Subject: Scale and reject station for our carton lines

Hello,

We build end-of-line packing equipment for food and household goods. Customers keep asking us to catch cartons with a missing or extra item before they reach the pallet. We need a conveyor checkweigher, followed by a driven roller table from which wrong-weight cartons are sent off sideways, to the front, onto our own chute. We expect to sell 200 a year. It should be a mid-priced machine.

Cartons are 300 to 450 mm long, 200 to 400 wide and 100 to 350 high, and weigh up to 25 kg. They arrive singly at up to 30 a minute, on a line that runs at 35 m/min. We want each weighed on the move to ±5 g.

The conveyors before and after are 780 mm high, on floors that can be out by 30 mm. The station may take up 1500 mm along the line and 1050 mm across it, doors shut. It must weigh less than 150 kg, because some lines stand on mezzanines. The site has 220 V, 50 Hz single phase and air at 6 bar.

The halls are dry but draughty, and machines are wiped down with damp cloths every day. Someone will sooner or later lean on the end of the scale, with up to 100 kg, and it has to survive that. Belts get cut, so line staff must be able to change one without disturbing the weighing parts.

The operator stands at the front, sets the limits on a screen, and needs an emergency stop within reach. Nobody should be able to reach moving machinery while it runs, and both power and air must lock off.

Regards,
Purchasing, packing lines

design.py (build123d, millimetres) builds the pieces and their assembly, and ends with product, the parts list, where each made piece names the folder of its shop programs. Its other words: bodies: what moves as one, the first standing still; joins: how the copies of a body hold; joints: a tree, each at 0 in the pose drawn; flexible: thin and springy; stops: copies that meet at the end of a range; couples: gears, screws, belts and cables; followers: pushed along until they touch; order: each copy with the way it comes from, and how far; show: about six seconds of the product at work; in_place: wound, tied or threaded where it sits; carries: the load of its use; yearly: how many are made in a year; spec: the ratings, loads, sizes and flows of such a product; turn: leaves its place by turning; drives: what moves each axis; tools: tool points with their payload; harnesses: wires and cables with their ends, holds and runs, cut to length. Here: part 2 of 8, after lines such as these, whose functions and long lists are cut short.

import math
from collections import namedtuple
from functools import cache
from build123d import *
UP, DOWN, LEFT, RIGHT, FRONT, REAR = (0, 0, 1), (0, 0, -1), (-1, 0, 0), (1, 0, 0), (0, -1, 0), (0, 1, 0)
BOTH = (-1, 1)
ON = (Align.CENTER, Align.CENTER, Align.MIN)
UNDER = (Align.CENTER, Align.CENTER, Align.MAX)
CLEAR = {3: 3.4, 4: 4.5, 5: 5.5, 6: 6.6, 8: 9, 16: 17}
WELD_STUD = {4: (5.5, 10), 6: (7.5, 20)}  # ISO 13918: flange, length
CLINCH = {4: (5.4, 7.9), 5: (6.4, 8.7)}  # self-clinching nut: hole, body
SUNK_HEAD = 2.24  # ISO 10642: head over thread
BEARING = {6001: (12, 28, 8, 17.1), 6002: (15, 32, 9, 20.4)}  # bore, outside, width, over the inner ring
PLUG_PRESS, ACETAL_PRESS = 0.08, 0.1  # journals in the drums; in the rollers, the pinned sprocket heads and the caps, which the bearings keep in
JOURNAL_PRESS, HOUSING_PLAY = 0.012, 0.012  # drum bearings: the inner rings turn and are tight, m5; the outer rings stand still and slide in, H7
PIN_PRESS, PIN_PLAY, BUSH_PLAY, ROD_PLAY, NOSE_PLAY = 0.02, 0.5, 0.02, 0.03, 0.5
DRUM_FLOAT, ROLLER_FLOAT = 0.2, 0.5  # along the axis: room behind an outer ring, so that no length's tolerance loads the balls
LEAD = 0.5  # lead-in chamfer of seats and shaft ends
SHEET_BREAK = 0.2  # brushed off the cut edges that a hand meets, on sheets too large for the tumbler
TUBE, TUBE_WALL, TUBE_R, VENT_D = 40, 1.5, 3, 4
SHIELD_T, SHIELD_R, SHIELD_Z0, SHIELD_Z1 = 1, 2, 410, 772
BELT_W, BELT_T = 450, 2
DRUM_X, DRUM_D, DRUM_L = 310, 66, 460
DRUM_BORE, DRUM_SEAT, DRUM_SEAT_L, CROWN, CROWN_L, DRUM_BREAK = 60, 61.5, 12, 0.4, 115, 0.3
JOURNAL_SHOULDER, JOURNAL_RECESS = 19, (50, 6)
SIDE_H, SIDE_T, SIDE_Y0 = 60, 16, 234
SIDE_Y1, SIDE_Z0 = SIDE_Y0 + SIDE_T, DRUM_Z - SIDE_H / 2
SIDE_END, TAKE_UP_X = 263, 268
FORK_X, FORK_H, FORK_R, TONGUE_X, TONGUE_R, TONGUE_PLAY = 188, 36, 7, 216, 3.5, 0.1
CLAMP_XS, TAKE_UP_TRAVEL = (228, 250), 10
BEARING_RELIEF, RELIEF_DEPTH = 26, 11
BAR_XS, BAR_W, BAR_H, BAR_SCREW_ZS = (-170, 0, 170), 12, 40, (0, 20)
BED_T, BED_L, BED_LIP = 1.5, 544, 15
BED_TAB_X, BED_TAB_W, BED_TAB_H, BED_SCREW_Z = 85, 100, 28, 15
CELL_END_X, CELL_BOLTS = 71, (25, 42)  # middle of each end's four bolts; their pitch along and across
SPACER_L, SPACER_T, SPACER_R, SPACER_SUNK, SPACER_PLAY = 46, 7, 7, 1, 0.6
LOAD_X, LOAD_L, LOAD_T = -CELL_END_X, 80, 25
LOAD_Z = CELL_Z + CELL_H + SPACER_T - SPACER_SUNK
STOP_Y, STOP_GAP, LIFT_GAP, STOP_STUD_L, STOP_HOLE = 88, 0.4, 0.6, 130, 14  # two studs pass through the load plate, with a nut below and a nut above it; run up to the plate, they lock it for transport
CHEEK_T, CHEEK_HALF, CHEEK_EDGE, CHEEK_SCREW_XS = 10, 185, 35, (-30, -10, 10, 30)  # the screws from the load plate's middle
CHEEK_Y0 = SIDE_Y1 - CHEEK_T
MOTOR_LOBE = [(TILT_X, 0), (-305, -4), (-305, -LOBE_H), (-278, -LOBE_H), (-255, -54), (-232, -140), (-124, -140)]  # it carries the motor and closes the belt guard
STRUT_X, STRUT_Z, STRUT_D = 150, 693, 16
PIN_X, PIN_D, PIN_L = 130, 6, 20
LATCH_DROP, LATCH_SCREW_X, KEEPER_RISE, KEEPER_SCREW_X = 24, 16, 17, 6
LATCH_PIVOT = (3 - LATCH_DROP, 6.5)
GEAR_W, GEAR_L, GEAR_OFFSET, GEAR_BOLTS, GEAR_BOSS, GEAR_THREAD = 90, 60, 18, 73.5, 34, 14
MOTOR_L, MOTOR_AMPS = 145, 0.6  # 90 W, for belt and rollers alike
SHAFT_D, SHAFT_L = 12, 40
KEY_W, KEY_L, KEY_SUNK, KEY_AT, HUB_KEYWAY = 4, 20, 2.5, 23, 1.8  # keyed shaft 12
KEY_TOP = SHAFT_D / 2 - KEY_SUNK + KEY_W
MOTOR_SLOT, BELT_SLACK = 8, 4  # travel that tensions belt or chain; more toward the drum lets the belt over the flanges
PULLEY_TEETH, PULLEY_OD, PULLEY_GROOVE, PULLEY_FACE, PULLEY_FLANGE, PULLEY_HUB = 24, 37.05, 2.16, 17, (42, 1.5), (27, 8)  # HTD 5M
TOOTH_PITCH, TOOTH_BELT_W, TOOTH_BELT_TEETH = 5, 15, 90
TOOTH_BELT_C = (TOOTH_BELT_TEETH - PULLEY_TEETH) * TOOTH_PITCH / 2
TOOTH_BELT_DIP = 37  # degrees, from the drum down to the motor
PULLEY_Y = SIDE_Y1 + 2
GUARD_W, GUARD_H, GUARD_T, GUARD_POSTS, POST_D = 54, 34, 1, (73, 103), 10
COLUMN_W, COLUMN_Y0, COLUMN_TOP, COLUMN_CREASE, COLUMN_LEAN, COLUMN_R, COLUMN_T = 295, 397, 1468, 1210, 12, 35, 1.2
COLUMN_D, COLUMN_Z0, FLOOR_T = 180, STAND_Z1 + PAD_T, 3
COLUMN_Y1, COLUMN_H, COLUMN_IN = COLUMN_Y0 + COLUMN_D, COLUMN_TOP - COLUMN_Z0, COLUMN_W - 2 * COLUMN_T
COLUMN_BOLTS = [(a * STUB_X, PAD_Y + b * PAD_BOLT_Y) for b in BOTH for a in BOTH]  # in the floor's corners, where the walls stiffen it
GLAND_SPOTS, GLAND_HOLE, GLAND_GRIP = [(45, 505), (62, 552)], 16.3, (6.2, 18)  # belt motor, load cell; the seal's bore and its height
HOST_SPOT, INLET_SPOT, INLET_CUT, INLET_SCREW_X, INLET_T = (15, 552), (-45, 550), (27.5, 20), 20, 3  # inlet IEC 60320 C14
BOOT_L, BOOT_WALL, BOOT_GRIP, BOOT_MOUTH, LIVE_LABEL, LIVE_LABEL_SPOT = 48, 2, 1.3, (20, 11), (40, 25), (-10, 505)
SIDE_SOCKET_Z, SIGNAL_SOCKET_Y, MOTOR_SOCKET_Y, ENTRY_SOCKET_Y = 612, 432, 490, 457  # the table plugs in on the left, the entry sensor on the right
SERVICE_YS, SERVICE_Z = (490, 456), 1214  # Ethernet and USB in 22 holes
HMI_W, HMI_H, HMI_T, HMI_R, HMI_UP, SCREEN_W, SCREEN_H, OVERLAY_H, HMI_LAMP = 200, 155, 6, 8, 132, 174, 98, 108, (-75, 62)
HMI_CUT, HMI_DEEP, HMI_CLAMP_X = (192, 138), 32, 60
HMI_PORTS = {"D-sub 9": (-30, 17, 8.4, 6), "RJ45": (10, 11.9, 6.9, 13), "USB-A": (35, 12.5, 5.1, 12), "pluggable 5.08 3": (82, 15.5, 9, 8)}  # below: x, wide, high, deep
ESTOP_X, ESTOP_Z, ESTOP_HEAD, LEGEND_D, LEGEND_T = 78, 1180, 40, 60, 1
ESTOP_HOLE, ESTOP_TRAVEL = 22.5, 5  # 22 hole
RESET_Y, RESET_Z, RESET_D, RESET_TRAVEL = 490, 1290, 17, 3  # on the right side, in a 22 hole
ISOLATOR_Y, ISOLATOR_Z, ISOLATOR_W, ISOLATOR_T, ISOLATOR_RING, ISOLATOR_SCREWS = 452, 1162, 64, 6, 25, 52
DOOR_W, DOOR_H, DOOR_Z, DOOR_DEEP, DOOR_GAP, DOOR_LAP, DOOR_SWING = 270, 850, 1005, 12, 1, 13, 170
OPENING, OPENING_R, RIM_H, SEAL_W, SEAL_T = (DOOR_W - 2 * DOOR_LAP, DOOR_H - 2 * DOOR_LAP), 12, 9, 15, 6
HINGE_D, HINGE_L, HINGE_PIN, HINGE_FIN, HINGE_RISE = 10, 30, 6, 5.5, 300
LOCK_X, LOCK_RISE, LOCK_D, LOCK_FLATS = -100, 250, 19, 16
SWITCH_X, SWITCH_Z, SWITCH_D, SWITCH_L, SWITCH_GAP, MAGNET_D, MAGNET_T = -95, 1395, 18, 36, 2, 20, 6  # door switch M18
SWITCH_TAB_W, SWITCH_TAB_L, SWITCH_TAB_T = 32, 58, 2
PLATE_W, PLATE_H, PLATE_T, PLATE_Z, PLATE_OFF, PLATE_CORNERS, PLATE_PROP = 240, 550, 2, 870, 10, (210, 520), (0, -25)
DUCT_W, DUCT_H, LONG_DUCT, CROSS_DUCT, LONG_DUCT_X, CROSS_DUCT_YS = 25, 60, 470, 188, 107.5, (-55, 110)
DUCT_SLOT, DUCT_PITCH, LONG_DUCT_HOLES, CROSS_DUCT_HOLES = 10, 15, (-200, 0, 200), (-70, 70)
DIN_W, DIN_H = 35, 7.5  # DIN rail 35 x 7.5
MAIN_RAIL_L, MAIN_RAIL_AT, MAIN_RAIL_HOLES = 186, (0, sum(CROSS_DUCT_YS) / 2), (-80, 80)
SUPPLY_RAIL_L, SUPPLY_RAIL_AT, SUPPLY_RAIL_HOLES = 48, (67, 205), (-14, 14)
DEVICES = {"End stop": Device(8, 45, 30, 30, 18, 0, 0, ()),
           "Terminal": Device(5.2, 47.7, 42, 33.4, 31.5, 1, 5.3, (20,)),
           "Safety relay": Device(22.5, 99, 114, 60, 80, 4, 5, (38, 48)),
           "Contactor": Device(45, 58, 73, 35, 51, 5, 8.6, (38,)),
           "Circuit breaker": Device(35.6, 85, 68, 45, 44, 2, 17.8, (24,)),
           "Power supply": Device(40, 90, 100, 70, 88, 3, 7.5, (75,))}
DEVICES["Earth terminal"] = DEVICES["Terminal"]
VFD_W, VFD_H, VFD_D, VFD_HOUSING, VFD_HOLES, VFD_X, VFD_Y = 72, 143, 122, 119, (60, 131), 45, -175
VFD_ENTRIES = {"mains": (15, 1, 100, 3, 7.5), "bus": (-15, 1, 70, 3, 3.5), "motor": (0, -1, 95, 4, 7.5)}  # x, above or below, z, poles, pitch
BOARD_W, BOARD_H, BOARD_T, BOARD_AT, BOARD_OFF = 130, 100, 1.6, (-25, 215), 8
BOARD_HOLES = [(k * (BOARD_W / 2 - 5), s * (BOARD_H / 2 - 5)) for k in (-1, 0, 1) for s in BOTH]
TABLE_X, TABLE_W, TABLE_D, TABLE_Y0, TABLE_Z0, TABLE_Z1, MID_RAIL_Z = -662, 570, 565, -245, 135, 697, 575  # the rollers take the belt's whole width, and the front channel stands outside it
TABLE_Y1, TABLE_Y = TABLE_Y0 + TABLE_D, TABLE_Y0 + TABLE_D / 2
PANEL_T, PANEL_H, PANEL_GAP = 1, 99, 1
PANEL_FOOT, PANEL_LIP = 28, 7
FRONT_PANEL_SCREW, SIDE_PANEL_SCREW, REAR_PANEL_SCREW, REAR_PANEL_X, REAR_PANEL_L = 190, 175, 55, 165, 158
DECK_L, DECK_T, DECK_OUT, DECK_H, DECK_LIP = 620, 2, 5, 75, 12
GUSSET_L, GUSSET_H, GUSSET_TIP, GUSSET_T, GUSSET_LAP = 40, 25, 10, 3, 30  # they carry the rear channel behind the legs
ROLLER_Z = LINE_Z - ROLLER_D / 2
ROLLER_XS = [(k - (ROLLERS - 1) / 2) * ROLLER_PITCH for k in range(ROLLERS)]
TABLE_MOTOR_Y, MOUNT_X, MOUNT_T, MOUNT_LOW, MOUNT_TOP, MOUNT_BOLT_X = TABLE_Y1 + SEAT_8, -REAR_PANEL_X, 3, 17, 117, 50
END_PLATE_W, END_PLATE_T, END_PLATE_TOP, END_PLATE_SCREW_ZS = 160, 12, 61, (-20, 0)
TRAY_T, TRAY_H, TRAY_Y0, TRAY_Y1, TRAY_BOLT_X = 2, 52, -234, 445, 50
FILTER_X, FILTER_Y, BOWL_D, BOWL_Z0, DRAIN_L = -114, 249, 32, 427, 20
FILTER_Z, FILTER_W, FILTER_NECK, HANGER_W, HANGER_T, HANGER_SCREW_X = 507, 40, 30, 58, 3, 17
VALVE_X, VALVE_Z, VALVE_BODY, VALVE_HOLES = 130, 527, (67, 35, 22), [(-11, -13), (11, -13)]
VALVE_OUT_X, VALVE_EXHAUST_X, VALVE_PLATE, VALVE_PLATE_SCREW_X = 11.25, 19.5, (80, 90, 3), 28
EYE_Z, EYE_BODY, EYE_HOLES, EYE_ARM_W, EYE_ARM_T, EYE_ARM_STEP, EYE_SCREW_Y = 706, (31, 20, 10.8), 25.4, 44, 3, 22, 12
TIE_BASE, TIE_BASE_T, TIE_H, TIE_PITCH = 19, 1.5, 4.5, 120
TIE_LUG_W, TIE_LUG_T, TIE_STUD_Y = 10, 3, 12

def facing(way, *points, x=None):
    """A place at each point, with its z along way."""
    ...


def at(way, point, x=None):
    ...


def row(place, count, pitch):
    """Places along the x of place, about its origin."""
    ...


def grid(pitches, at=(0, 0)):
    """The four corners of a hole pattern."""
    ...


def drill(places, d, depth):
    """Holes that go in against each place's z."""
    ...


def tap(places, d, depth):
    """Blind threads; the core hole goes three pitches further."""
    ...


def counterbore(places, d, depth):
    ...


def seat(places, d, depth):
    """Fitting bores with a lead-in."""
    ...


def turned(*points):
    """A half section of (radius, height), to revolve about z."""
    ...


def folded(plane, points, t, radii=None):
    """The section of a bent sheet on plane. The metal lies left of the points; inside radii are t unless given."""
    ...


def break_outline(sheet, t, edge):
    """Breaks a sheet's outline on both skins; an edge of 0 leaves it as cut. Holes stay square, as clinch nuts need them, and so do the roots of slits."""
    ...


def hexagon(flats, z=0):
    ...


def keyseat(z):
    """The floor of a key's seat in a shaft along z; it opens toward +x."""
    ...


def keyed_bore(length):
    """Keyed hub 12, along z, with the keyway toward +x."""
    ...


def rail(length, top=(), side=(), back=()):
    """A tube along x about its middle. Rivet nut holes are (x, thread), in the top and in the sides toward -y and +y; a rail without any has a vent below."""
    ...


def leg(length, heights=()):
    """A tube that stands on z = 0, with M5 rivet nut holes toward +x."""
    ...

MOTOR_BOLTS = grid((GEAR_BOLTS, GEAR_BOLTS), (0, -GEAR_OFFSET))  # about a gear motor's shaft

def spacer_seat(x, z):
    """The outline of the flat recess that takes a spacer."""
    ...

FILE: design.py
def make_load_plate():
    """A thick bar across the cell's free end, which a carton at either end of the belt hardly twists."""
    with BuildPart() as plate:
        Box(LOAD_L, 2 * CHEEK_Y0, LOAD_T, align=ON)
        extrude(spacer_seat(0, 0), amount=SPACER_SUNK, mode=Mode.SUBTRACT)
        with Locations(*grid(CELL_BOLTS)):
            Hole(CLEAR[8] / 2)
        with GridLocations(0, 2 * STOP_Y, 1, 2):  # 3 clear of the stop studs all round
            Hole(STOP_HOLE / 2)
        for s in BOTH:
            tap(facing((0, s, 0), *[(x, s * CHEEK_Y0, LOAD_T / 2) for x in CHEEK_SCREW_XS]), 8, 18)
    return plate.part


def cheek(outfeed_end):
    """A side of the cradle about y = 0, with its top edge at z = 0."""
    low = LOAD_Z - SIDE_Z0
    with BuildPart() as plate:
        with BuildSketch(Plane.XZ) as outline:
            Polygon((LOAD_X + LOAD_L / 2, low), (CHEEK_HALF, -CHEEK_EDGE), (CHEEK_HALF, 0), *outfeed_end, (LOAD_X - LOAD_L / 2, low), align=None)
            fillet(outline.vertices(), 8)
            with Locations(*[(LOAD_X + x, low + LOAD_T / 2) for x in CHEEK_SCREW_XS]):
                Circle(CLEAR[8] / 2, mode=Mode.SUBTRACT)
            with Locations(*[(s * STRUT_X, STRUT_Z - SIDE_Z0) for s in BOTH]):
                Circle(CLEAR[6] / 2, mode=Mode.SUBTRACT)
            with Locations(*[(s * LATCH_SCREW_X, -LATCH_DROP) for s in BOTH]):
                Circle(4 / 2, mode=Mode.SUBTRACT)
        extrude(amount=CHEEK_T / 2, both=True)
        seat([Pos(s * PIN_X, 0, 0) for s in BOTH], PIN_D - PIN_PRESS, PIN_L / 2 + 1)
    return plate.part


def make_front_cheek():
    return cheek([(-CHEEK_HALF, 0), (-CHEEK_HALF, -CHEEK_EDGE)])


def make_motor_cheek():
    blank, toward_motor = cheek(MOTOR_LOBE), Pos(-DRUM_X, SIDE_H / 2) * Rot(0, 0, -TOOTH_BELT_DIP)
    with BuildPart() as plate:
        add(blank)
        with BuildSketch(Plane.XZ):  # the motor slides in these slots to tension its belt
            with Locations((toward_motor * Pos(TOOTH_BELT_C - BELT_SLACK / 2, 0)).position):
                SlotCenterToCenter(MOTOR_SLOT + BELT_SLACK, GEAR_BOSS + 2, rotation=-TOOTH_BELT_DIP)
                with Locations(*MOTOR_BOLTS):
                    SlotCenterToCenter(MOTOR_SLOT + BELT_SLACK, CLEAR[6], rotation=-TOOTH_BELT_DIP)
        extrude(amount=CHEEK_T, both=True, mode=Mode.SUBTRACT)
        with BuildSketch(Plane.XZ):  # guard posts, M5
            with Locations(toward_motor):
                with Locations(*[(x, 0) for x in GUARD_POSTS]):
                    Circle(5 / 2)
        extrude(amount=CHEEK_T, both=True, mode=Mode.SUBTRACT)
    return plate.part


@cache
def make_cradle_strut():
    with BuildPart() as strut:
        Cylinder(STRUT_D / 2, 2 * CHEEK_Y0)
        tap(facing(UP, (0, 0, CHEEK_Y0)) + facing(DOWN, (0, 0, -CHEEK_Y0)), 6, 13)
    return strut.part


@cache
def make_latch_base():
    """The latch's three parts lie on z = 0; the joint that it shuts runs along x, with the keeper toward +y."""
    with BuildPart() as base:
        with BuildSketch():
            with Locations((0, -LATCH_DROP)):
                SlotCenterToCenter(2 * LATCH_SCREW_X, 14)
                with GridLocations(2 * LATCH_SCREW_X, 0, 2, 1):
                    Circle(CLEAR[4] / 2, mode=Mode.SUBTRACT)
        extrude(amount=1.5)
        with Locations((0, -LATCH_DROP)):
            with GridLocations(12.5, 0, 2, 1):
                Box(1.5, 14, 9, align=ON)
        with Locations(*facing(RIGHT, (0, *LATCH_PIVOT))):  # rivet
            Cylinder(3 / 2, 16.6)
    return base.part


@cache
def make_latch_lever():
    with BuildPart() as lever:
        extrude(folded(Plane.XZ.offset(LATCH_DROP - 8), [(8, 2), (8, 11), (-8, 11), (-8, 2)], 1), amount=44)
        with BuildSketch(Plane.XY.offset(3.5)):  # wire loop
            with Locations((0, -14)):
                RectangleRounded(22, 44, 4)
                RectangleRounded(17, 39, 1.5, mode=Mode.SUBTRACT)
        extrude(amount=2.5)
        drill(facing(RIGHT, (8.4, *LATCH_PIVOT)), 3, 16.8)
    return lever.part


@cache
def make_latch_keeper():
    with BuildPart() as keeper:
        with BuildSketch():
            with Locations((0, KEEPER_RISE)):
                RectangleRounded(22, 10, 2)
                with GridLocations(2 * KEEPER_SCREW_X, 0, 2, 1):
                    Circle(CLEAR[4] / 2, mode=Mode.SUBTRACT)
        extrude(amount=1.5)
        extrude(folded(Plane.YZ, [(4, 9), (4, 0), (KEEPER_RISE - 4, 0)], 1.5), amount=5, both=True)
    return keeper.part


# ---- Weigh conveyor
def bearing_seat(place):
    """Housing seat 6002, blind, with a relief for the inner ring."""
    seat([place], BEARING[6002][1] + HOUSING_PLAY, BEARING[6002][2] + DRUM_FLOAT)
    drill([place], BEARING_RELIEF, RELIEF_DEPTH)


@cache
def make_front_conveyor_side():
    """Inner face on y = 0, the drums' axes at z = 0."""
    with BuildPart() as side:
        with BuildSketch(Plane.XZ) as outline:
            with Locations((-DRUM_X, 0)):
                Circle(SIDE_H / 2)
                Rectangle(DRUM_X + SIDE_END, SIDE_H, align=(Align.MIN, Align.CENTER))
            with Locations((FORK_X, 0)):  # fork for the take-up block
                RectangleRounded(DRUM_X - FORK_X, FORK_H, FORK_R, align=(Align.MIN, Align.CENTER), mode=Mode.SUBTRACT)
            chamfer(outline.vertices().sort_by_distance((SIDE_END, 0, 0))[:2], TONGUE_R)
        extrude(amount=SIDE_T)
        bearing_seat(*facing(REAR, (-DRUM_X, 0, 0)))
        counterbore(facing(FRONT, *[(x, -SIDE_T, z) for x in BAR_XS for z in BAR_SCREW_ZS]), 6, SIDE_T)
        counterbore(facing(FRONT, *[(s * BED_TAB_X, -SIDE_T, BED_SCREW_Z) for s in BOTH]), 5, SIDE_T)
        tap(facing(FRONT, *[(s * KEEPER_SCREW_X, -SIDE_T, KEEPER_RISE - SIDE_H / 2) for s in BOTH]), 4, 10)
        seat(facing(DOWN, *[(s * PIN_X, CHEEK_T / 2 - SIDE_T, -SIDE_H / 2) for s in BOTH]), PIN_D + PIN_PLAY, PIN_L / 2 + 2)
        with BuildSketch(Plane.XY.offset(-SIDE_H / 2)):
            with Locations(*[(x, -SIDE_T / 2) for x in CLAMP_XS]):
                SlotCenterToCenter(TAKE_UP_TRAVEL, CLEAR[5])
        extrude(amount=SIDE_H / 2, mode=Mode.SUBTRACT)
    return side.part


def make_rear_conveyor_side():
    other = make_front_conveyor_side()
    with BuildPart() as side:
        mirror(other, about=Plane.XZ)
        drill(facing(FRONT, (-DRUM_X, 0, 0)), BEARING_RELIEF, SIDE_T)  # the drive journal passes
    return side.part


@cache
def make_take_up_block():
    """Inner face on y = 0, the idle drum's axis at the origin. Tapped above and below, it serves either side."""
    with BuildPart() as block:
        with BuildSketch(Plane.XZ) as outline:
            Circle(SIDE_H / 2)
            Rectangle(DRUM_X - TAKE_UP_X, SIDE_H, align=(Align.MAX, Align.CENTER))
            Rectangle(DRUM_X - TONGUE_X, FORK_H - TONGUE_PLAY, align=(Align.MAX, Align.CENTER))
            chamfer(outline.vertices().group_by(Axis.X)[0], 1)
            fillet(outline.vertices().sort_by_distance((TAKE_UP_X - DRUM_X, 0, 0))[:2], TONGUE_R)
        extrude(amount=SIDE_T)
        bearing_seat(*facing(REAR, (0, 0, 0)))
        tap(facing(LEFT, (TONGUE_X - DRUM_X, -SIDE_T / 2, 0)), 6, 22)
        for s in BOTH:
            tap(facing((0, 0, s), *[(x - DRUM_X, -SIDE_T / 2, s * (FORK_H - TONGUE_PLAY) / 2) for x in CLAMP_XS]), 5, 9)
    return block.part


@cache
def make_cross_bar():
    """Along y, the drums' axes at z = 0; the slide bed lies on it."""
    with BuildPart() as bar:
        with Locations((0, 0, DRUM_D / 2 - BED_T)):
            Box(BAR_W, 2 * SIDE_Y0, BAR_H, align=UNDER)
        for s in BOTH:
            tap(facing((0, s, 0), *[(0, s * SIDE_Y0, z) for z in BAR_SCREW_ZS]), 6, 13)
    return bar.part


def make_slide_bed(edge=SHEET_BREAK):
    """Top face on z = 0."""
    with BuildPart() as bed:
        extrude(folded(Plane.XZ, [(BED_L / 2, -BED_LIP), (BED_L / 2, 0), (-BED_L / 2, 0), (-BED_L / 2, -BED_LIP)], BED_T), amount=DRUM_L / 2, both=True)
        for s in BOTH:
            extrude(folded(Plane.YZ.offset(s * BED_TAB_X), [(SIDE_Y0, -BED_TAB_H), (SIDE_Y0, 0), (-SIDE_Y0, 0), (-SIDE_Y0, -BED_TAB_H)], BED_T), amount=BED_TAB_W / 2, both=True)
            drill(facing(REAR, (s * BED_TAB_X, SIDE_Y0, BED_SCREW_Z - DRUM_D / 2)), CLINCH[5][0], 2 * SIDE_Y0)
        break_outline(bed, BED_T, edge)
    return bed.part


@cache
def make_drum_tube():
    """Crowned: both ends taper, so that the belt keeps to the middle."""
    end, r = DRUM_L / 2, DRUM_SEAT / 2
    half = [(DRUM_D / 2, end - CROWN_L), (DRUM_D / 2 - CROWN, end - DRUM_BREAK), (DRUM_D / 2 - CROWN - DRUM_BREAK, end),
            (r + 0.3, end), (r, end - 1), (r, end - DRUM_SEAT_L), (DRUM_BORE / 2, end - DRUM_SEAT_L)]
    with BuildPart() as tube:
        revolve(turned(*half, *[(x, -z) for x, z in half[::-1]]), Axis.Z)
    return tube.part


def journal_section(*end):
    """A hollowed plug flush with the tube's end at z = 0, a shoulder for the inner ring and shaft seat 6002; end goes on from there."""
    r, shoulder, (recess, deep) = (DRUM_SEAT + PLUG_PRESS) / 2, SIDE_Y0 - DRUM_L / 2, JOURNAL_RECESS
    with BuildSketch(Plane.XZ) as half:
        Polygon((0, deep - DRUM_SEAT_L), (recess / 2, deep - DRUM_SEAT_L), (recess / 2, -DRUM_SEAT_L), (r - 0.3, -DRUM_SEAT_L), (r, 1 - DRUM_SEAT_L), (r, 0),
                (JOURNAL_SHOULDER / 2, 0), (JOURNAL_SHOULDER / 2, shoulder), (end[0][0], shoulder), *end, align=None)
        fillet(half.vertices().sort_by_distance((JOURNAL_SHOULDER / 2, 0, 0))[0], 2)
    return half.sketch


@cache
def make_drum_journal():
    r, tip = (BEARING[6002][0] + JOURNAL_PRESS) / 2, SIDE_Y0 - DRUM_L / 2 + BEARING[6002][2]
    with BuildPart() as journal:
        revolve(journal_section((r, tip - LEAD), (r - LEAD, tip), (0, tip)), Axis.Z)
    return journal.part


def make_drive_journal():
    r, seat_end = (BEARING[6002][0] + JOURNAL_PRESS) / 2, SIDE_Y0 - DRUM_L / 2 + BEARING[6002][2]
    neck, step, tip = (BEARING[6002][0] - 0.5) / 2, PULLEY_Y - DRUM_L / 2, CHEEK_Y0 + SHAFT_L - DRUM_L / 2
    with BuildPart() as journal:
        revolve(journal_section((r, seat_end), (neck, seat_end + 1), (neck, step), (SHAFT_D / 2, step), (SHAFT_D / 2, tip - LEAD), (SHAFT_D / 2 - LEAD, tip), (0, tip)), Axis.Z)
        extrude(keyseat(CHEEK_Y0 + KEY_AT - DRUM_L / 2), amount=KEY_W, mode=Mode.SUBTRACT)
    return journal.part


def make_weigh_belt():
    with BuildPart() as belt:
        with BuildSketch(Plane.XZ):
            SlotCenterToCenter(2 * DRUM_X, DRUM_D + 2 * BELT_T)
            SlotCenterToCenter(2 * DRUM_X, DRUM_D, mode=Mode.SUBTRACT)
        extrude(amount=BELT_W / 2, both=True)
    return belt.part


# ---- Belt drive
MOTOR_GLAND = at(DOWN, (GEAR_W / 2 + 14, -GEAR_OFFSET, -GEAR_L - 84), RIGHT)
PULLEY_SCREWS = {RIGHT: (KEY_TOP, 0, PULLEY_HUB[1] / 2), REAR: (0, SHAFT_D / 2, PULLEY_HUB[1] / 2)}  # where the set screws bear, on key and shaft


@cache
def make_gear_motor():
    """Mounting face on z = 0 round the output shaft; the terminal box lies toward +x."""
    with BuildPart() as case:
        with BuildSketch():
            with Locations((0, -GEAR_OFFSET)):
                RectangleRounded(GEAR_W, GEAR_W, 7)
        extrude(amount=-GEAR_L)
        with Locations((0, -GEAR_OFFSET, -GEAR_L)):
            Cylinder(GEAR_W / 2 - 1, MOTOR_L, align=UNDER)
        fillet(case.edges().sort_by(Axis.Z)[0], 8)
        with Locations((GEAR_W / 2 + 8, -GEAR_OFFSET, -GEAR_L - 12)):
            Box(36, 50, 55, align=UNDER)
        with Locations(MOTOR_GLAND):
            Cylinder(8, 17, align=UNDER)
        Cylinder(GEAR_BOSS / 2, 3, align=ON)
        drill([Pos(0, 0, 3)], SHAFT_D + 0.1, 23)
        drill([Pos(x, y) for x, y in MOTOR_BOLTS], 6, GEAR_THREAD)
    return case.part


@cache
def make_motor_shaft():
    with BuildPart() as shaft:
        with Locations((0, 0, SHAFT_L)):
            Cylinder(SHAFT_D / 2, SHAFT_L + 20, align=UNDER)
        extrude(keyseat(KEY_AT), amount=KEY_W, mode=Mode.SUBTRACT)
    return shaft.part


@cache
def make_pulley():
    (hub, hub_l), (flange, flange_t) = PULLEY_HUB, PULLEY_FLANGE
    with BuildPart() as pulley:
        with BuildSketch(Plane.XY.offset(hub_l + flange_t)):
            Circle(PULLEY_OD / 2)
            with PolarLocations(PULLEY_OD / 2, PULLEY_TEETH):
                SlotOverall(2 * PULLEY_GROOVE, 3.25, mode=Mode.SUBTRACT)
        extrude(amount=PULLEY_FACE)
        Cylinder(hub / 2, hub_l, align=ON)
        with Locations((0, 0, hub_l), (0, 0, hub_l + flange_t + PULLEY_FACE)):
            Cylinder(flange / 2, flange_t, align=ON)
        keyed_bore(80)
        drill([at(way, (0, 0, hub_l / 2)) * Pos(0, 0, hub / 2) for way in PULLEY_SCREWS], 5, hub / 2)
    return pulley.part


def on_loop(s, span, wrap, r):
    """The place s pitches along a loop round two like wheels, clockwise from the top of the first. span: (pitches, length) of a run; wrap: pitches on a wheel."""
    far, s = divmod(s, span[0] + wrap)
    middle = Pos(span[1] / 2, 0) * Rot(0, 0, 180 * far)
    if s < span[0]:
        return middle * Pos((s / span[0] - 0.5) * span[1], r)
    return middle * Pos(span[1] / 2, 0) * Rot(0, 0, -180 * (s - span[0]) / wrap) * Pos(0, r)


def make_toothed_belt():
    r = PULLEY_OD / 2
    tooth = [(-1.5, 0), (-1.2, 1.3), (-0.5, 1.95), (0.5, 1.95), (1.2, 1.3), (1.5, 0)]  # along the belt, deep
    inside = [on_loop((k + u / TOOTH_PITCH) % TOOTH_BELT_TEETH, (TOOTH_BELT_C / TOOTH_PITCH, TOOTH_BELT_C), PULLEY_TEETH / 2, r - deep).position for k in range(TOOTH_BELT_TEETH) for u, deep in tooth]
    with BuildPart() as belt:
        with BuildSketch():
            with Locations((TOOTH_BELT_C / 2, 0)):
                SlotCenterToCenter(TOOTH_BELT_C, PULLEY_OD + 3.5)
            Polygon(*inside[::-1], align=None, mode=Mode.SUBTRACT)
        extrude(amount=TOOTH_BELT_W / 2, both=True)
    return belt.part


def make_guard_face():
    with BuildPart() as face:
        with BuildSketch():
            with Locations((TOOTH_BELT_C / 2, 0)):
                SlotCenterToCenter(TOOTH_BELT_C, GUARD_W)
        extrude(amount=GUARD_T)
        with Locations(*[(x, 0) for x in GUARD_POSTS]):
            Hole(CLEAR[5] / 2)
    return face.part


def make_guard_rim():
    """A strip rolled round both pulleys, with its seam in the middle of one run."""
    with BuildPart() as rim:
        with BuildSketch():
            with Locations((TOOTH_BELT_C / 2, 0)):
                SlotCenterToCenter(TOOTH_BELT_C, GUARD_W)
                SlotCenterToCenter(TOOTH_BELT_C, GUARD_W - 2 * GUARD_T, mode=Mode.SUBTRACT)
                Rectangle(0.3, GUARD_W, align=(Align.CENTER, Align.MIN), mode=Mode.SUBTRACT)
        extrude(amount=1 - GUARD_H)
    return rim.part


@cache
def make_guard_post():
    with BuildPart() as post:
        extrude(hexagon(POST_D), amount=GUARD_H)
        Cylinder(5 / 2, 8, align=UNDER)
        drill([Pos(0, 0, GUARD_H)], 5, 12)
    return post.part


# ---- Control column; its sheets have their origin at the foot of the front face, but the back at the foot of its own outer face
COLUMN_PROFILE = [(COLUMN_D, COLUMN_H), ((COLUMN_TOP - COLUMN_CREASE) * math.tan(math.radians(COLUMN_LEAN)), COLUMN_H), (0, COLUMN_CREASE - COLUMN_Z0), (0, 0)]
HMI_SEAT = Pos(0, 0, COLUMN_CREASE - COLUMN_Z0) * Rot(90 - COLUMN_LEAN, 0, 0) * Pos(0, HMI_UP)
STOP_ENTRIES = facing(DOWN, *[(x, y, -47) for x, y in grid((18, 16))], x=RIGHT)
ISOLATOR_ENTRIES = {s: row(at((0, s, 0), (0, s * 27, -40), RIGHT), 2, 15) for s in BOTH}
INLET_TABS = facing(DOWN, (-7, -2, -24), (7, -2, -24), (0, 2, -24), x=RIGHT)
SOCKET_MOUTH, SOCKET_TAIL, SERVICE_TAIL = Pos(0, 0, 4), at(DOWN, (0, 0, -15), RIGHT), at(DOWN, (0, 0, -34), RIGHT)
SWITCH_OUTLET, RESET_TABS = Pos(0, 0, SWITCH_L + 6), row(at(DOWN, (0, 0, -37), RIGHT), 2, 11)


def make_column_front(edge=SHEET_BREAK):
    with BuildPart() as sheet:
        extrude(folded(Plane.YZ, COLUMN_PROFILE, COLUMN_T, [COLUMN_R - COLUMN_T, COLUMN_T]), amount=COLUMN_IN / 2, both=True)
        with BuildSketch(Plane(HMI_SEAT)):
            RectangleRounded(*HMI_CUT, 1)
        extrude(amount=-COLUMN_T, mode=Mode.SUBTRACT)
        drill(facing(FRONT, (ESTOP_X, 0, ESTOP_Z - COLUMN_Z0)), ESTOP_HOLE, COLUMN_T)
        if edge:  # its two ends are outer corners of the column; its sides butt on the side sheets
            across = sheet.edges().filter_by(Axis.X)
            chamfer([across.group_by(Axis.Z)[0].sort_by(Axis.Y)[0], across.group_by(Axis.Z)[-1].sort_by(Axis.Y)[-1]], edge)
    return sheet.part


def column_side(outside, edge, *holes):
    """The outer skin's outline is broken; the inner one is welded. holes: (y, z, diameter), at their places in the machine."""
    with BuildPart() as sheet:
        with BuildSketch(Plane.YZ) as outline:
            Polygon(*COLUMN_PROFILE, (COLUMN_D, 0), align=None)
            fillet(outline.vertices().sort_by_distance(COLUMN_PROFILE[1])[0], COLUMN_R)
            for y, z, d in holes:
                with Locations((y - COLUMN_Y0, z - COLUMN_Z0)):
                    Circle(d / 2, mode=Mode.SUBTRACT)
        extrude(amount=COLUMN_T)
        if edge:
            chamfer(sheet.faces().sort_by(Axis((0, 0, 0), outside))[-1].outer_wire().edges(), edge)
    return sheet.part


def make_column_right_side(edge=SHEET_BREAK):
    return column_side(RIGHT, edge, *[(y, SERVICE_Z, ESTOP_HOLE) for y in SERVICE_YS], (RESET_Y, RESET_Z, ESTOP_HOLE), (ENTRY_SOCKET_Y, SIDE_SOCKET_Z, GLAND_HOLE))


def make_column_left_side(edge=SHEET_BREAK):
    return column_side(LEFT, edge, (ISOLATOR_Y, ISOLATOR_Z, 12), *[(*spot, CLEAR[4]) for spot in grid((ISOLATOR_SCREWS, ISOLATOR_SCREWS), (ISOLATOR_Y, ISOLATOR_Z))],
                       *[(y, SIDE_SOCKET_Z, GLAND_HOLE) for y in (SIGNAL_SOCKET_Y, MOTOR_SOCKET_Y)])


def make_column_back(edge=SHEET_BREAK):
    with BuildPart() as sheet:
        with BuildSketch(Plane.XZ):
            Rectangle(COLUMN_IN, COLUMN_H - COLUMN_T, align=(Align.CENTER, Align.MIN))
            with Locations((0, DOOR_Z - COLUMN_Z0)):
                RectangleRounded(*OPENING, OPENING_R, mode=Mode.SUBTRACT)
        extrude(amount=COLUMN_T)
        if edge:  # only its foot is an outer corner of the column
            chamfer(sheet.edges().group_by(Axis.Z)[0].sort_by(Axis.Y)[-1], edge)
    return sheet.part


def make_door_rim():
    """A strip round the opening, with its seam below: it leads water past, and its edge presses into the door's seal."""
    with BuildPart() as rim:
        with BuildSketch():
            RectangleRounded(*OPENING, OPENING_R)
            offset(amount=-COLUMN_T, mode=Mode.SUBTRACT)
            Rectangle(0.3, DOOR_H, align=(Align.CENTER, Align.MAX), mode=Mode.SUBTRACT)
        extrude(amount=RIM_H)
    return rim.part


def make_column_floor():
    with BuildPart() as floor:
        with Locations((0, COLUMN_D / 2)):
            Box(COLUMN_IN, COLUMN_D - 2 * COLUMN_T, FLOOR_T, align=ON)
        with Locations(*[(x, y - COLUMN_Y0) for x, y in COLUMN_BOLTS]):
            Hole(CLEAR[8] / 2)
        with Locations(*[(x, y - COLUMN_Y0) for x, y in (*GLAND_SPOTS, HOST_SPOT)]):
            Hole(GLAND_HOLE / 2)
        with BuildSketch():
            with Locations((INLET_SPOT[0], INLET_SPOT[1] - COLUMN_Y0)):
                RectangleRounded(*INLET_CUT, 2)
                with GridLocations(2 * INLET_SCREW_X, 0, 2, 1):  # M3
                    Circle(3 / 2)
        extrude(amount=FLOOR_T, mode=Mode.SUBTRACT)
    return floor.part


def lock_outline(plane, play=0):
    with BuildSketch(plane) as outline:
        Circle((LOCK_D + play) / 2)
        Rectangle(2 * LOCK_D, LOCK_FLATS + play, mode=Mode.INTERSECT)
    return outline.sketch


def make_door(edge=SHEET_BREAK):
    """Outer face on z = 0, upright along y, the locks toward +x."""
    relief = 2 * COLUMN_T + 0.5
    with BuildPart() as door:
        for plane, across, along in ((Plane.XZ, DOOR_W / 2, DOOR_H / 2), (Plane.YZ, DOOR_H / 2, DOOR_W / 2)):
            extrude(folded(plane, [(across, -DOOR_DEEP), (across, 0), (-across, 0), (-across, -DOOR_DEEP)], COLUMN_T), amount=along - relief, both=True)
        for s in BOTH:
            extrude(lock_outline(Plane(Pos(-LOCK_X, s * LOCK_RISE)), 0.2), amount=-COLUMN_T, mode=Mode.SUBTRACT)
        break_outline(door, COLUMN_T, edge)
    return door.part


def make_door_seal():
    """Foam strip at its free thickness; the rim squeezes it by a third."""
    with BuildPart() as seal:
        with BuildSketch():
            RectangleRounded(DOOR_W - 6, DOOR_H - 6, OPENING_R + DOOR_LAP - 3)
            offset(amount=-SEAL_W, mode=Mode.SUBTRACT)
        extrude(amount=-SEAL_T)
    return seal.part


@cache
def make_hinge_knuckle():
    """A drop with its welding edge toward +x."""
    with BuildPart() as knuckle:
        with BuildSketch():
            Circle(HINGE_D / 2)
            Rectangle(HINGE_FIN, 4, align=(Align.MIN, Align.CENTER))
            Circle(HINGE_PIN / 2 + 0.03, mode=Mode.SUBTRACT)
        extrude(amount=HINGE_L)
    return knuckle.part


@cache
def make_hinge_pin():
    """Its knurled end is driven into the lower knuckle; drawn plain"""
    with BuildPart() as pin:
        Cylinder(HINGE_PIN / 2 + 0.03, HINGE_L - 2, align=UNDER)
        Cylinder(HINGE_PIN / 2, HINGE_L + 0.2, align=ON)
        with Locations((0, 0, HINGE_L + 0.2)):
            Cone(HINGE_D / 2, HINGE_D / 4, 3, align=ON)
    return pin.part


@cache
def make_lock_barrel():
    with BuildPart() as barrel:
        Cone(11.5, 10, 2.5, align=ON)
        extrude(lock_outline(Plane.XY), amount=-DOOR_DEEP - DOOR_GAP - 1)
        Hole(13.1 / 2)
    return barrel.part


@cache
def make_lock_cam():
    grip = DOOR_DEEP + DOOR_GAP + COLUMN_T
    with BuildPart() as cam:
        with BuildSketch(Plane.XY.offset(-grip)):
            with Locations((11, 0)):
                SlotCenterToCenter(22, 18)
        extrude(amount=-4)
        chamfer(cam.edges().group_by(Axis.Z)[-1], 5, 3, reference=cam.faces().sort_by(Axis.Z)[-1])  # ramps that draw the door onto its seal
        with Locations((0, 0, 2.5)):
            Cylinder(13 / 2, grip + 6.5, align=UNDER)
            Box(2, 8, 6, align=UNDER, mode=Mode.SUBTRACT)  # keyway
    return cam.part


def make_switch_tab():
    """It hangs into the door's opening from the column's back; the origin lies in its hole."""
    with BuildPart() as tab:
        with BuildSketch():
            with Locations((0, (SWITCH_TAB_L - SWITCH_TAB_W) / 2)):
                RectangleRounded(SWITCH_TAB_W, SWITCH_TAB_L, 5)
        extrude(amount=SWITCH_TAB_T)
        Hole((SWITCH_D + 0.5) / 2)
    return tab.part


def make_door_switch():
    """Its sensing face lies on z = 0."""
    with BuildPart() as switch:
        Cylinder(SWITCH_D / 2, SWITCH_L, align=ON)
        Cylinder(5, SWITCH_OUTLET.position.Z, align=ON)
    return switch.part


def make_door_magnet():
    with BuildPart() as magnet:
        Cylinder(MAGNET_D / 2, MAGNET_T, align=ON)
        chamfer(magnet.edges().sort_by(Axis.Z)[-1], 1)
    return magnet.part


def panel_port(name):
    return at(FRONT, (HMI_PORTS[name][0], (1 - HMI_CUT[1]) / 2, 11 - HMI_DEEP), RIGHT)


def make_touch_panel():
    """The bezel lies on z = 0."""
    with BuildPart() as panel:
        with BuildSketch():
            RectangleRounded(HMI_W, HMI_H, HMI_R)
        extrude(amount=HMI_T)
        fillet(panel.edges().group_by(Axis.Z)[-1], 2)
        with Locations((0, 0, HMI_T)):
            Box(HMI_W - 5, OVERLAY_H, 0.5, align=UNDER, mode=Mode.SUBTRACT)
            Box(SCREEN_W, SCREEN_H, 3, align=UNDER, mode=Mode.SUBTRACT)
        drill([Pos(*HMI_LAMP, HMI_T)], 4, 1)
        Box(HMI_CUT[0] - 1, HMI_CUT[1] - 1, HMI_DEEP, align=UNDER)
        with Locations(*[(x, y, -14) for x, y in grid((2 * HMI_CLAMP_X, HMI_CUT[1] - 1))]):  # pockets for the clamps
            Box(10, 8, 4, mode=Mode.SUBTRACT)
        for name, (_, *size) in HMI_PORTS.items():
            with Locations(panel_port(name)):
                Box(*size, align=UNDER, mode=Mode.SUBTRACT)
    return panel.part


def make_touch_screen():
    with BuildPart() as glass:
        Box(SCREEN_W, SCREEN_H, 2, align=ON)
    return glass.part


@cache
def make_panel_clamp():
    """It hooks into the touch panel at y = 0, and its screw bears on the sheet."""
    with BuildPart() as clamp:
        with Locations((0, 3, -14)):
            Box(10, 14, 4)
        with Locations((0, 6, -COLUMN_T)):
            Cylinder(2, 24, align=UNDER)
        with Locations((0, 6, -COLUMN_T - 24)):
            Cylinder(3.5, 3, align=UNDER)
    return clamp.part


def make_stop_body():
    """The collar seats on z = 0."""
    with BuildPart() as body:
        revolve(turned((0, -16), (11, -16), (11, 0), (14.75, 0), (14.75, 11), (8.05, 11), (8.05, -4), (0, -4)), Axis.Z)
    return body.part


def make_stop_head():
    with BuildPart() as head:
        revolve(turned((0, ESTOP_TRAVEL - 4), (8, ESTOP_TRAVEL - 4), (8, 17), (14, 17), (ESTOP_HEAD / 2, 22), (ESTOP_HEAD / 2, 30), (ESTOP_HEAD / 2 - 3, 33), (8, 35), (0, 35)), Axis.Z)
        with Locations((0, 0, 20)):
            with PolarLocations(ESTOP_HEAD / 2 + 2, 16):  # grip for the twist release
                Cylinder(2.8, 14, align=ON, mode=Mode.SUBTRACT)
    return head.part


def make_stop_contacts():
    with BuildPart() as block:
        with Locations((0, 0, -12)):
            Box(30, 40, 10, align=UNDER)
            with GridLocations(18, 0, 2, 1):
                Box(10, 36, 35, align=UNDER)
        drill([Pos(0, 0, -12)], 22, 4)
        drill(STOP_ENTRIES, 3.5, 8)
    return block.part


def make_reset_body():
    """Its flat bezel lies on z = 0."""
    with BuildPart() as body:
        revolve(turned((0, -30), (10, -30), (10, -16), (11, -16), (11, 0), (12.5, 0), (12.5, 1.4), (11.7, 2.2), (0, 2.2)), Axis.Z)
        drill([Pos(0, 0, 2.2)], RESET_D + 0.1, 8 + RESET_TRAVEL)
        with Locations(*RESET_TABS):
            Box(0.5, 2.8, 7, align=UNDER)
    return body.part


def make_reset_button():
    with BuildPart() as button:
        with Locations((0, 0, 2.2)):
            Cylinder(RESET_D / 2, 8, align=UNDER)
        chamfer(button.edges().sort_by(Axis.Z)[-1], 0.4)
    return button.part


def make_isolator_plate():
    """It lies on z = 0, upright along y; padlocks pass through the slots in its collar."""
    with BuildPart() as plate:
        with BuildSketch():
            RectangleRounded(ISOLATOR_W, ISOLATOR_W, 4)
        extrude(amount=ISOLATOR_T)
        Cylinder(ISOLATOR_W / 2 - 0.5, ISOLATOR_RING, align=ON)
        drill([Pos(0, 0, ISOLATOR_RING)], ISOLATOR_W - 8, ISOLATOR_RING - ISOLATOR_T)
        Hole(8.1 / 2)
        with Locations(*grid((ISOLATOR_SCREWS, ISOLATOR_SCREWS))):
            Hole(CLEAR[4] / 2)
        with Locations(*[Rot(0, 0, turn) * Pos(ISOLATOR_W / 2 - 2, 0, 15) for turn in (55, 125, 235, 305)]):
            Box(8, 9, 10, mode=Mode.SUBTRACT)
    return plate.part


def make_isolator_knob():
    with BuildPart() as knob:
        with BuildSketch(Plane.YZ) as grip:
            Polygon((-31, ISOLATOR_RING + 0.5), (16, ISOLATOR_RING + 0.5), (16, 36), (-31, 41), align=None)
            fillet(grip.vertices().sort_by(Axis.Y)[-2:], 2)
        extrude(amount=7, both=True)
        revolve(turned((0, -20), (4, -20), (4, ISOLATOR_T), (27, ISOLATOR_T), (27, ISOLATOR_RING + 0.5), (0, ISOLATOR_RING + 0.5)), Axis.Z)
    return knob.part

def make_isolator_switch():
    with BuildPart() as switch:
        with BuildSketch():
            RectangleRounded(ISOLATOR_W - 2, ISOLATOR_W - 2, 4)
        extrude(amount=-10)
        Box(44, 54, 58, align=UNDER)
        drill([Pos()], 8.1, 22)
        drill(ISOLATOR_ENTRIES[-1] + ISOLATOR_ENTRIES[1], 5, 8)
        drill([Pos(x, y) for x, y in grid((ISOLATOR_SCREWS, ISOLATOR_SCREWS))], 4, 10)
    return switch.part


def make_warning_label(wide, high):
    with BuildPart() as label:
        with BuildSketch():
            RectangleRounded(wide, high, 5)
        extrude(amount=0.3)
    return label.part


@cache
def make_cable_gland():
    with BuildPart() as gland:
        revolve(turned((0, -8), (8, -8), (8, 0), (7.6, 0), (7.6, 5.5), (10.6, 5.5), (10.6, 19), (7.6, 25), (0, 25)), Axis.Z)
        extrude(hexagon(19), amount=3.5)
        Hole(GLAND_GRIP[0] / 2)
        drill([Pos(0, 0, 12)], 10, 20)
    return gland.part


def make_mains_inlet():
    """Its flange lies on z = 0."""
    with BuildPart() as inlet:
        with BuildSketch():
            RectangleRounded(31, 24, 2)
            SlotCenterToCenter(2 * INLET_SCREW_X, 10)
        extrude(amount=INLET_T)
        with BuildSketch():
            RectangleRounded(INLET_CUT[0] - 0.4, INLET_CUT[1] - 0.4, 2.3)
        extrude(amount=-16)
        with BuildSketch(Plane.XY.offset(INLET_T)) as mouth:
            Rectangle(24.6, 16.6)
            chamfer(mouth.vertices().group_by(Axis.Y)[-1], 5)
        extrude(amount=-16.5, mode=Mode.SUBTRACT)
        with Locations(*INLET_TABS):  # each tab runs on as a pin
            Box(0.8, 6.3, 8, align=UNDER)
            with Locations((0, 0, -10)):
                Box(2, 4, 15.5, align=UNDER)
        with Locations(*[(s * INLET_SCREW_X, 0, INLET_T) for s in BOTH]):
            CounterSinkHole(CLEAR[3] / 2, SUNK_HEAD * 3 / 2, counter_sink_angle=90)
    return inlet.part


def make_inlet_boot():
    """Stretched over the inlet's back from z = 0, it covers the tabs, which stay live with the main switch off."""
    inside = [size - 0.4 - BOOT_GRIP for size in INLET_CUT]
    with BuildPart() as boot:
        with BuildSketch():
            RectangleRounded(*[size + 2 * BOOT_WALL for size in inside], 2 + BOOT_WALL)
        extrude(amount=-BOOT_L)
        fillet(boot.edges().group_by(Axis.Z)[0], BOOT_WALL)
        with BuildSketch():
            RectangleRounded(*inside, 2)
        extrude(amount=BOOT_WALL - BOOT_L, mode=Mode.SUBTRACT)
        with BuildSketch():
            RectangleRounded(*BOOT_MOUTH, 2)
        extrude(amount=-BOOT_L, mode=Mode.SUBTRACT)
    return boot.part


def round_mouths(places, d, depth):
    """Sockets M8 or M12: the threaded bore, and the insert with the contacts in it."""
    drill(places, d, depth)
    with Locations(*places):
        Cylinder(d / 3, depth, align=UNDER)


@cache
def make_round_socket():
    """M12 socket to IEC 61076-2; its flange lies on z = 0."""
    with BuildPart() as socket:
        extrude(hexagon(19), amount=SOCKET_MOUTH.position.Z)
        Cylinder(16 / 2, -SOCKET_TAIL.position.Z, align=UNDER)
        round_mouths([SOCKET_MOUTH], 12, 9)
    return socket.part


@cache
def make_service_socket():
    """With its flat cap on; its flange lies on z = 0."""
    tail = SERVICE_TAIL.position.Z
    with BuildPart() as socket:
        revolve(turned((0, tail), (4, tail), (5, -26), (11, -24), (11, 0), (14.5, 0), (14.5, 2), (12.5, 2), (12.5, 3.5), (12, 4), (0, 4)), Axis.Z)
    return socket.part


def tie_bridge():
    """The cable runs along x, and the tie passes under the bridge."""
    Box(9, 7, TIE_H, align=ON)
    with Locations((0, 0, TIE_BASE_T)):
        Box(5, 7, 1.8, align=ON, mode=Mode.SUBTRACT)


@cache
def make_tie_mount():
    with BuildPart() as mount:
        Box(TIE_BASE, TIE_BASE, TIE_BASE_T, align=ON)
        tie_bridge()
    return mount.part


@cache
def make_tie_saddle():
    """Its lug lies toward +y, and is recessed for the flange of a weld stud."""
    with BuildPart() as saddle:
        with BuildSketch():
            with Locations((0, TIE_STUD_Y / 2)):
                RectangleRounded(TIE_LUG_W, TIE_STUD_Y + TIE_LUG_W, 1.5)
        extrude(amount=TIE_BASE_T)
        tie_bridge()
        with Locations((0, TIE_STUD_Y)):
            Cylinder(TIE_LUG_W / 2 - LEAD, TIE_LUG_T, align=ON)
            Hole(CLEAR[4] / 2)
        drill(facing(DOWN, (0, TIE_STUD_Y, 0)), WELD_STUD[4][0] + LEAD, 1)
    return saddle.part


# ---- Gear plate and what it carries
PLATE_STUDS = [*grid(PLATE_CORNERS), PLATE_PROP]
DUCT_SCREWS = [(s * LONG_DUCT_X, y) for s in BOTH for y in LONG_DUCT_HOLES] + [(x, y) for y in CROSS_DUCT_YS for x in CROSS_DUCT_HOLES]
DIN_SCREWS = [(at[0] + x, at[1]) for at, holes in ((MAIN_RAIL_AT, MAIN_RAIL_HOLES), (SUPPLY_RAIL_AT, SUPPLY_RAIL_HOLES)) for x in holes]
VFD_SCREWS = [spot for s in BOTH for spot in grid(VFD_HOLES, (s * VFD_X, VFD_Y))]
BOARD_SCREWS = [(BOARD_AT[0] + x, BOARD_AT[1] + y) for x, y in BOARD_HOLES]


def make_gear_plate():
    """Its face lies on z = 0."""
    with BuildPart() as plate:
        with BuildSketch():
            RectangleRounded(PLATE_W, PLATE_H, 5)
        extrude(amount=-PLATE_T)
        with Locations(*PLATE_STUDS):
            Hole(7 / 2)
        with Locations(*DUCT_SCREWS, *DIN_SCREWS, *VFD_SCREWS):
            Hole(CLINCH[4][0] / 2)
        with Locations(*BOARD_SCREWS):  # clinch standoffs
            Hole(4.2 / 2)
    return plate.part


def make_din_rail(length, holes):
    with BuildPart() as hat:
        extrude(folded(Plane.YZ, [(-DIN_W / 2, DIN_H - 1), (-13.5, DIN_H - 1), (-13.5, 0), (13.5, 0), (13.5, DIN_H - 1), (DIN_W / 2, DIN_H - 1)], 1, [0.5] * 4), amount=length / 2, both=True)
        with Locations(*[(x, 0) for x in holes]):
            Hole(CLEAR[4] / 2)
    return hat.part


def device_entries(name, side):
    """The wire entries of a rail device above (1) or below (-1), from left to right and row after row."""
    size = DEVICES[name]
    return [place for z in size.levels for place in row(at((0, side, 0), (0, side * size.high / 2, z), RIGHT), size.poles, size.pitch)]


@cache
def make_rail_device(name):
    """Its back lies on z = 0 over a DIN rail along x, and two catches reach behind the rail's edges."""
    wide, high, deep, nose, shoulder, poles, pitch, _ = DEVICES[name]
    with BuildPart() as device:
        with BuildSketch(Plane.YZ):
            Rectangle(nose, deep, align=(Align.CENTER, Align.MIN))
            with Locations((0, -5)):
                Rectangle(high, shoulder + 5, align=(Align.CENTER, Align.MIN))
            Rectangle(DIN_W, 1, align=(Align.CENTER, Align.MAX), mode=Mode.SUBTRACT)
            Rectangle(DIN_W - 1, 5, align=(Align.CENTER, Align.MAX), mode=Mode.SUBTRACT)
        extrude(amount=wide / 2, both=True)
        for s in BOTH * (poles > 0):  # wire entries, and the wells of their screws
            drill(device_entries(name, s), min(pitch - 1.5, 7), 8)
            drill(row(Pos(0, s * (high + nose) / 4, shoulder), poles, pitch), min(pitch - 1.5, 6), 5)
        if name == "Terminal":  # shaft for a bridge
            drill([Pos(0, 0, deep)], 3, 20)
        if name == "Circuit breaker":  # toggle
            with Locations((0, 4, deep)):
                Box(wide - 6, 7, 8, align=ON)
    return device.part


@cache
def make_terminal_bridge():
    pitch = DEVICES["Terminal"].pitch
    with BuildPart() as bridge:
        Box(3 * pitch - 1, 4, 3, align=ON)
        with GridLocations(pitch, 0, 3, 1):
            Cylinder(3 / 2, 18, align=UNDER)
    return bridge.part


@cache
def make_duct(length, holes, mouths=()):
    """mouths: where the fingers toward +y are broken out for another duct."""
    with BuildPart() as duct:
        Box(length, DUCT_W, DUCT_H, align=ON)
        with Locations((0, 0, 1.5)):
            Box(length, DUCT_W - 3, DUCT_H, align=ON, mode=Mode.SUBTRACT)
        with Locations((0, 0, 8)):
            with GridLocations(DUCT_PITCH, 0, 2 * int((length - DUCT_PITCH) / 2 / DUCT_PITCH) + 1, 1):
                Box(DUCT_SLOT, DUCT_W, DUCT_H, align=ON, mode=Mode.SUBTRACT)
            for x in mouths:
                with Locations((x, DUCT_W / 2)):
                    Box(DUCT_W + DUCT_PITCH, 4, DUCT_H, align=ON, mode=Mode.SUBTRACT)
        with Locations(*[(x, 0) for x in holes]):
            Hole(CLEAR[4] / 2)
    return duct.part


@cache
def make_duct_lid(length):
    with BuildPart() as lid:
        Box(length, DUCT_W, 1.5, align=ON)
        with GridLocations(0, DUCT_W - 4, 1, 2):
            Box(length, 1, 4, align=UNDER)
    return lid.part


def inverter_entries(name):
    x, side, z, poles, pitch = VFD_ENTRIES[name]
    return row(at((0, side, 0), (x, side * VFD_HOUSING / 2, z), RIGHT), poles, pitch)


@cache
def make_inverter():
    """Its back lies on z = 0: a finned sink, and the housing with keypad and knob."""
    with BuildPart() as drive:
        Box(VFD_W, VFD_H, 4, align=ON)
        Box(VFD_W, VFD_HOUSING, VFD_D - 6, align=ON)
        with Locations((0, 0, 8)):
            with GridLocations(10, 0, 6, 1):
                Box(7, VFD_H, 32, align=ON, mode=Mode.SUBTRACT)
        with Locations((0, 22, VFD_D - 6)):
            Box(56, 60, 2, align=ON)
            with Locations((14, -14)):
                Cylinder(7, 6, align=ON)
        with Locations(*grid(VFD_HOLES)):
            Hole(5 / 2)
        for name, (*_, pitch) in VFD_ENTRIES.items():
            drill(inverter_entries(name), 0.7 * pitch, 8)
    return drive.part


def make_controller_board():
    with BuildPart() as board:
        with BuildSketch():
            RectangleRounded(BOARD_W, BOARD_H, 2)
        extrude(amount=BOARD_T)
        with Locations(*BOARD_HOLES):
            Hole(3.2 / 2)
    return board.part


# ---- Reject table's stand, panels and deck
TRAY_NUTS = [(s * TRAY_BOLT_X, 8) for s in BOTH]
FRONT_MID_TOP = TRAY_NUTS + [(s * FRONT_PANEL_SCREW, 5) for s in BOTH]
REAR_MID_TOP = TRAY_NUTS + [(REAR_PANEL_X + s * REAR_PANEL_SCREW, 5) for s in BOTH]
REAR_MID_SIDE = [(x + s * half, 5) for x, half in ((FILTER_X, HANGER_SCREW_X), (VALVE_X, VALVE_PLATE_SCREW_X)) for s in BOTH]
REAR_MID_BACK = [(MOUNT_X + s * MOUNT_BOLT_X, 8) for s in BOTH]
END_MID_TOP, END_MID_SIDE = [(s * SIDE_PANEL_SCREW, 5) for s in BOTH], [(TABLE_Y + s * EYE_SCREW_Y, 5) for s in BOTH]


@cache
def make_table_leg():
    return leg(TABLE_Z1 - TABLE_Z0)


@cache
def make_table_low_rail():
    return rail(TABLE_W - 2 * TUBE)


@cache
def make_table_low_end_rail():
    return rail(TABLE_D - 2 * TUBE)


def make_table_front_rail():
    return rail(TABLE_W - 2 * TUBE, FRONT_MID_TOP)


def make_table_rear_rail():
    return rail(TABLE_W - 2 * TUBE, REAR_MID_TOP, REAR_MID_SIDE, REAR_MID_BACK)


@cache
def make_table_end_rail():
    """At the infeed end its side holes hold the carton sensor on the belt's middle line; at the other end they are vents."""
    return rail(TABLE_D - 2 * TUBE, END_MID_TOP, END_MID_SIDE)


@cache
def make_deck_gusset():
    """About x = 0, from the upper rear corner of the leg on whose side it is welded."""
    with BuildPart() as gusset:
        with BuildSketch(Plane.YZ) as outline:
            Polygon((-GUSSET_LAP, 0), (-GUSSET_LAP, -GUSSET_H), (0, -GUSSET_H), (GUSSET_L, -GUSSET_TIP), (GUSSET_L, 0), align=None)
            fillet(outline.vertices(), 2)
        extrude(amount=GUSSET_T / 2, both=True)
    return gusset.part


def panel(length, screw_x, edge=0):
    """Its face lies on y = 0 and its foot on z = 0."""
    with BuildPart() as sheet:
        extrude(folded(Plane.YZ, [(PANEL_LIP, PANEL_H), (0, PANEL_H), (0, 0), (PANEL_FOOT, 0)], PANEL_T, [SHIELD_R] * 2), amount=length / 2, both=True)
        drill([Pos(s * screw_x, TUBE / 2, PANEL_T) for s in BOTH], CLEAR[5], PANEL_T)
        break_outline(sheet, PANEL_T, edge)
    return sheet.part


def make_front_panel(edge=SHEET_BREAK):
    blank = panel(TABLE_W - 2 * (TUBE + PANEL_GAP), FRONT_PANEL_SCREW)
    with BuildPart() as sheet:
        add(blank)
        with Locations((0, PANEL_LIP, 0)):  # room for the pusher's tray
            Box(END_PLATE_W + 10, PANEL_FOOT, PANEL_T, align=(Align.CENTER, Align.MIN, Align.MIN), mode=Mode.SUBTRACT)
        break_outline(sheet, PANEL_T, edge)
    return sheet.part


@cache
def make_end_panel(edge=SHEET_BREAK):
    return panel(TABLE_D - 2 * (TUBE + PANEL_GAP), SIDE_PANEL_SCREW, edge)


@cache
def make_rear_panel(edge=SHEET_BREAK):
    return panel(REAR_PANEL_L, REAR_PANEL_SCREW, edge)


def deck_channel(length, high, lip, *foot):
    """The web's outer face lies on y = 0; the foot goes on from its lower edge at z = 0."""
    with BuildPart() as channel:
        extrude(folded(Plane.YZ, [(lip, high), (0, high), (0, 0), *foot], DECK_T), amount=length / 2, both=True)
        drill(facing(FRONT, *[(x, 0, ROLLER_Z - TABLE_Z1) for x in ROLLER_XS]), 8.4, DECK_T)
    return channel.part
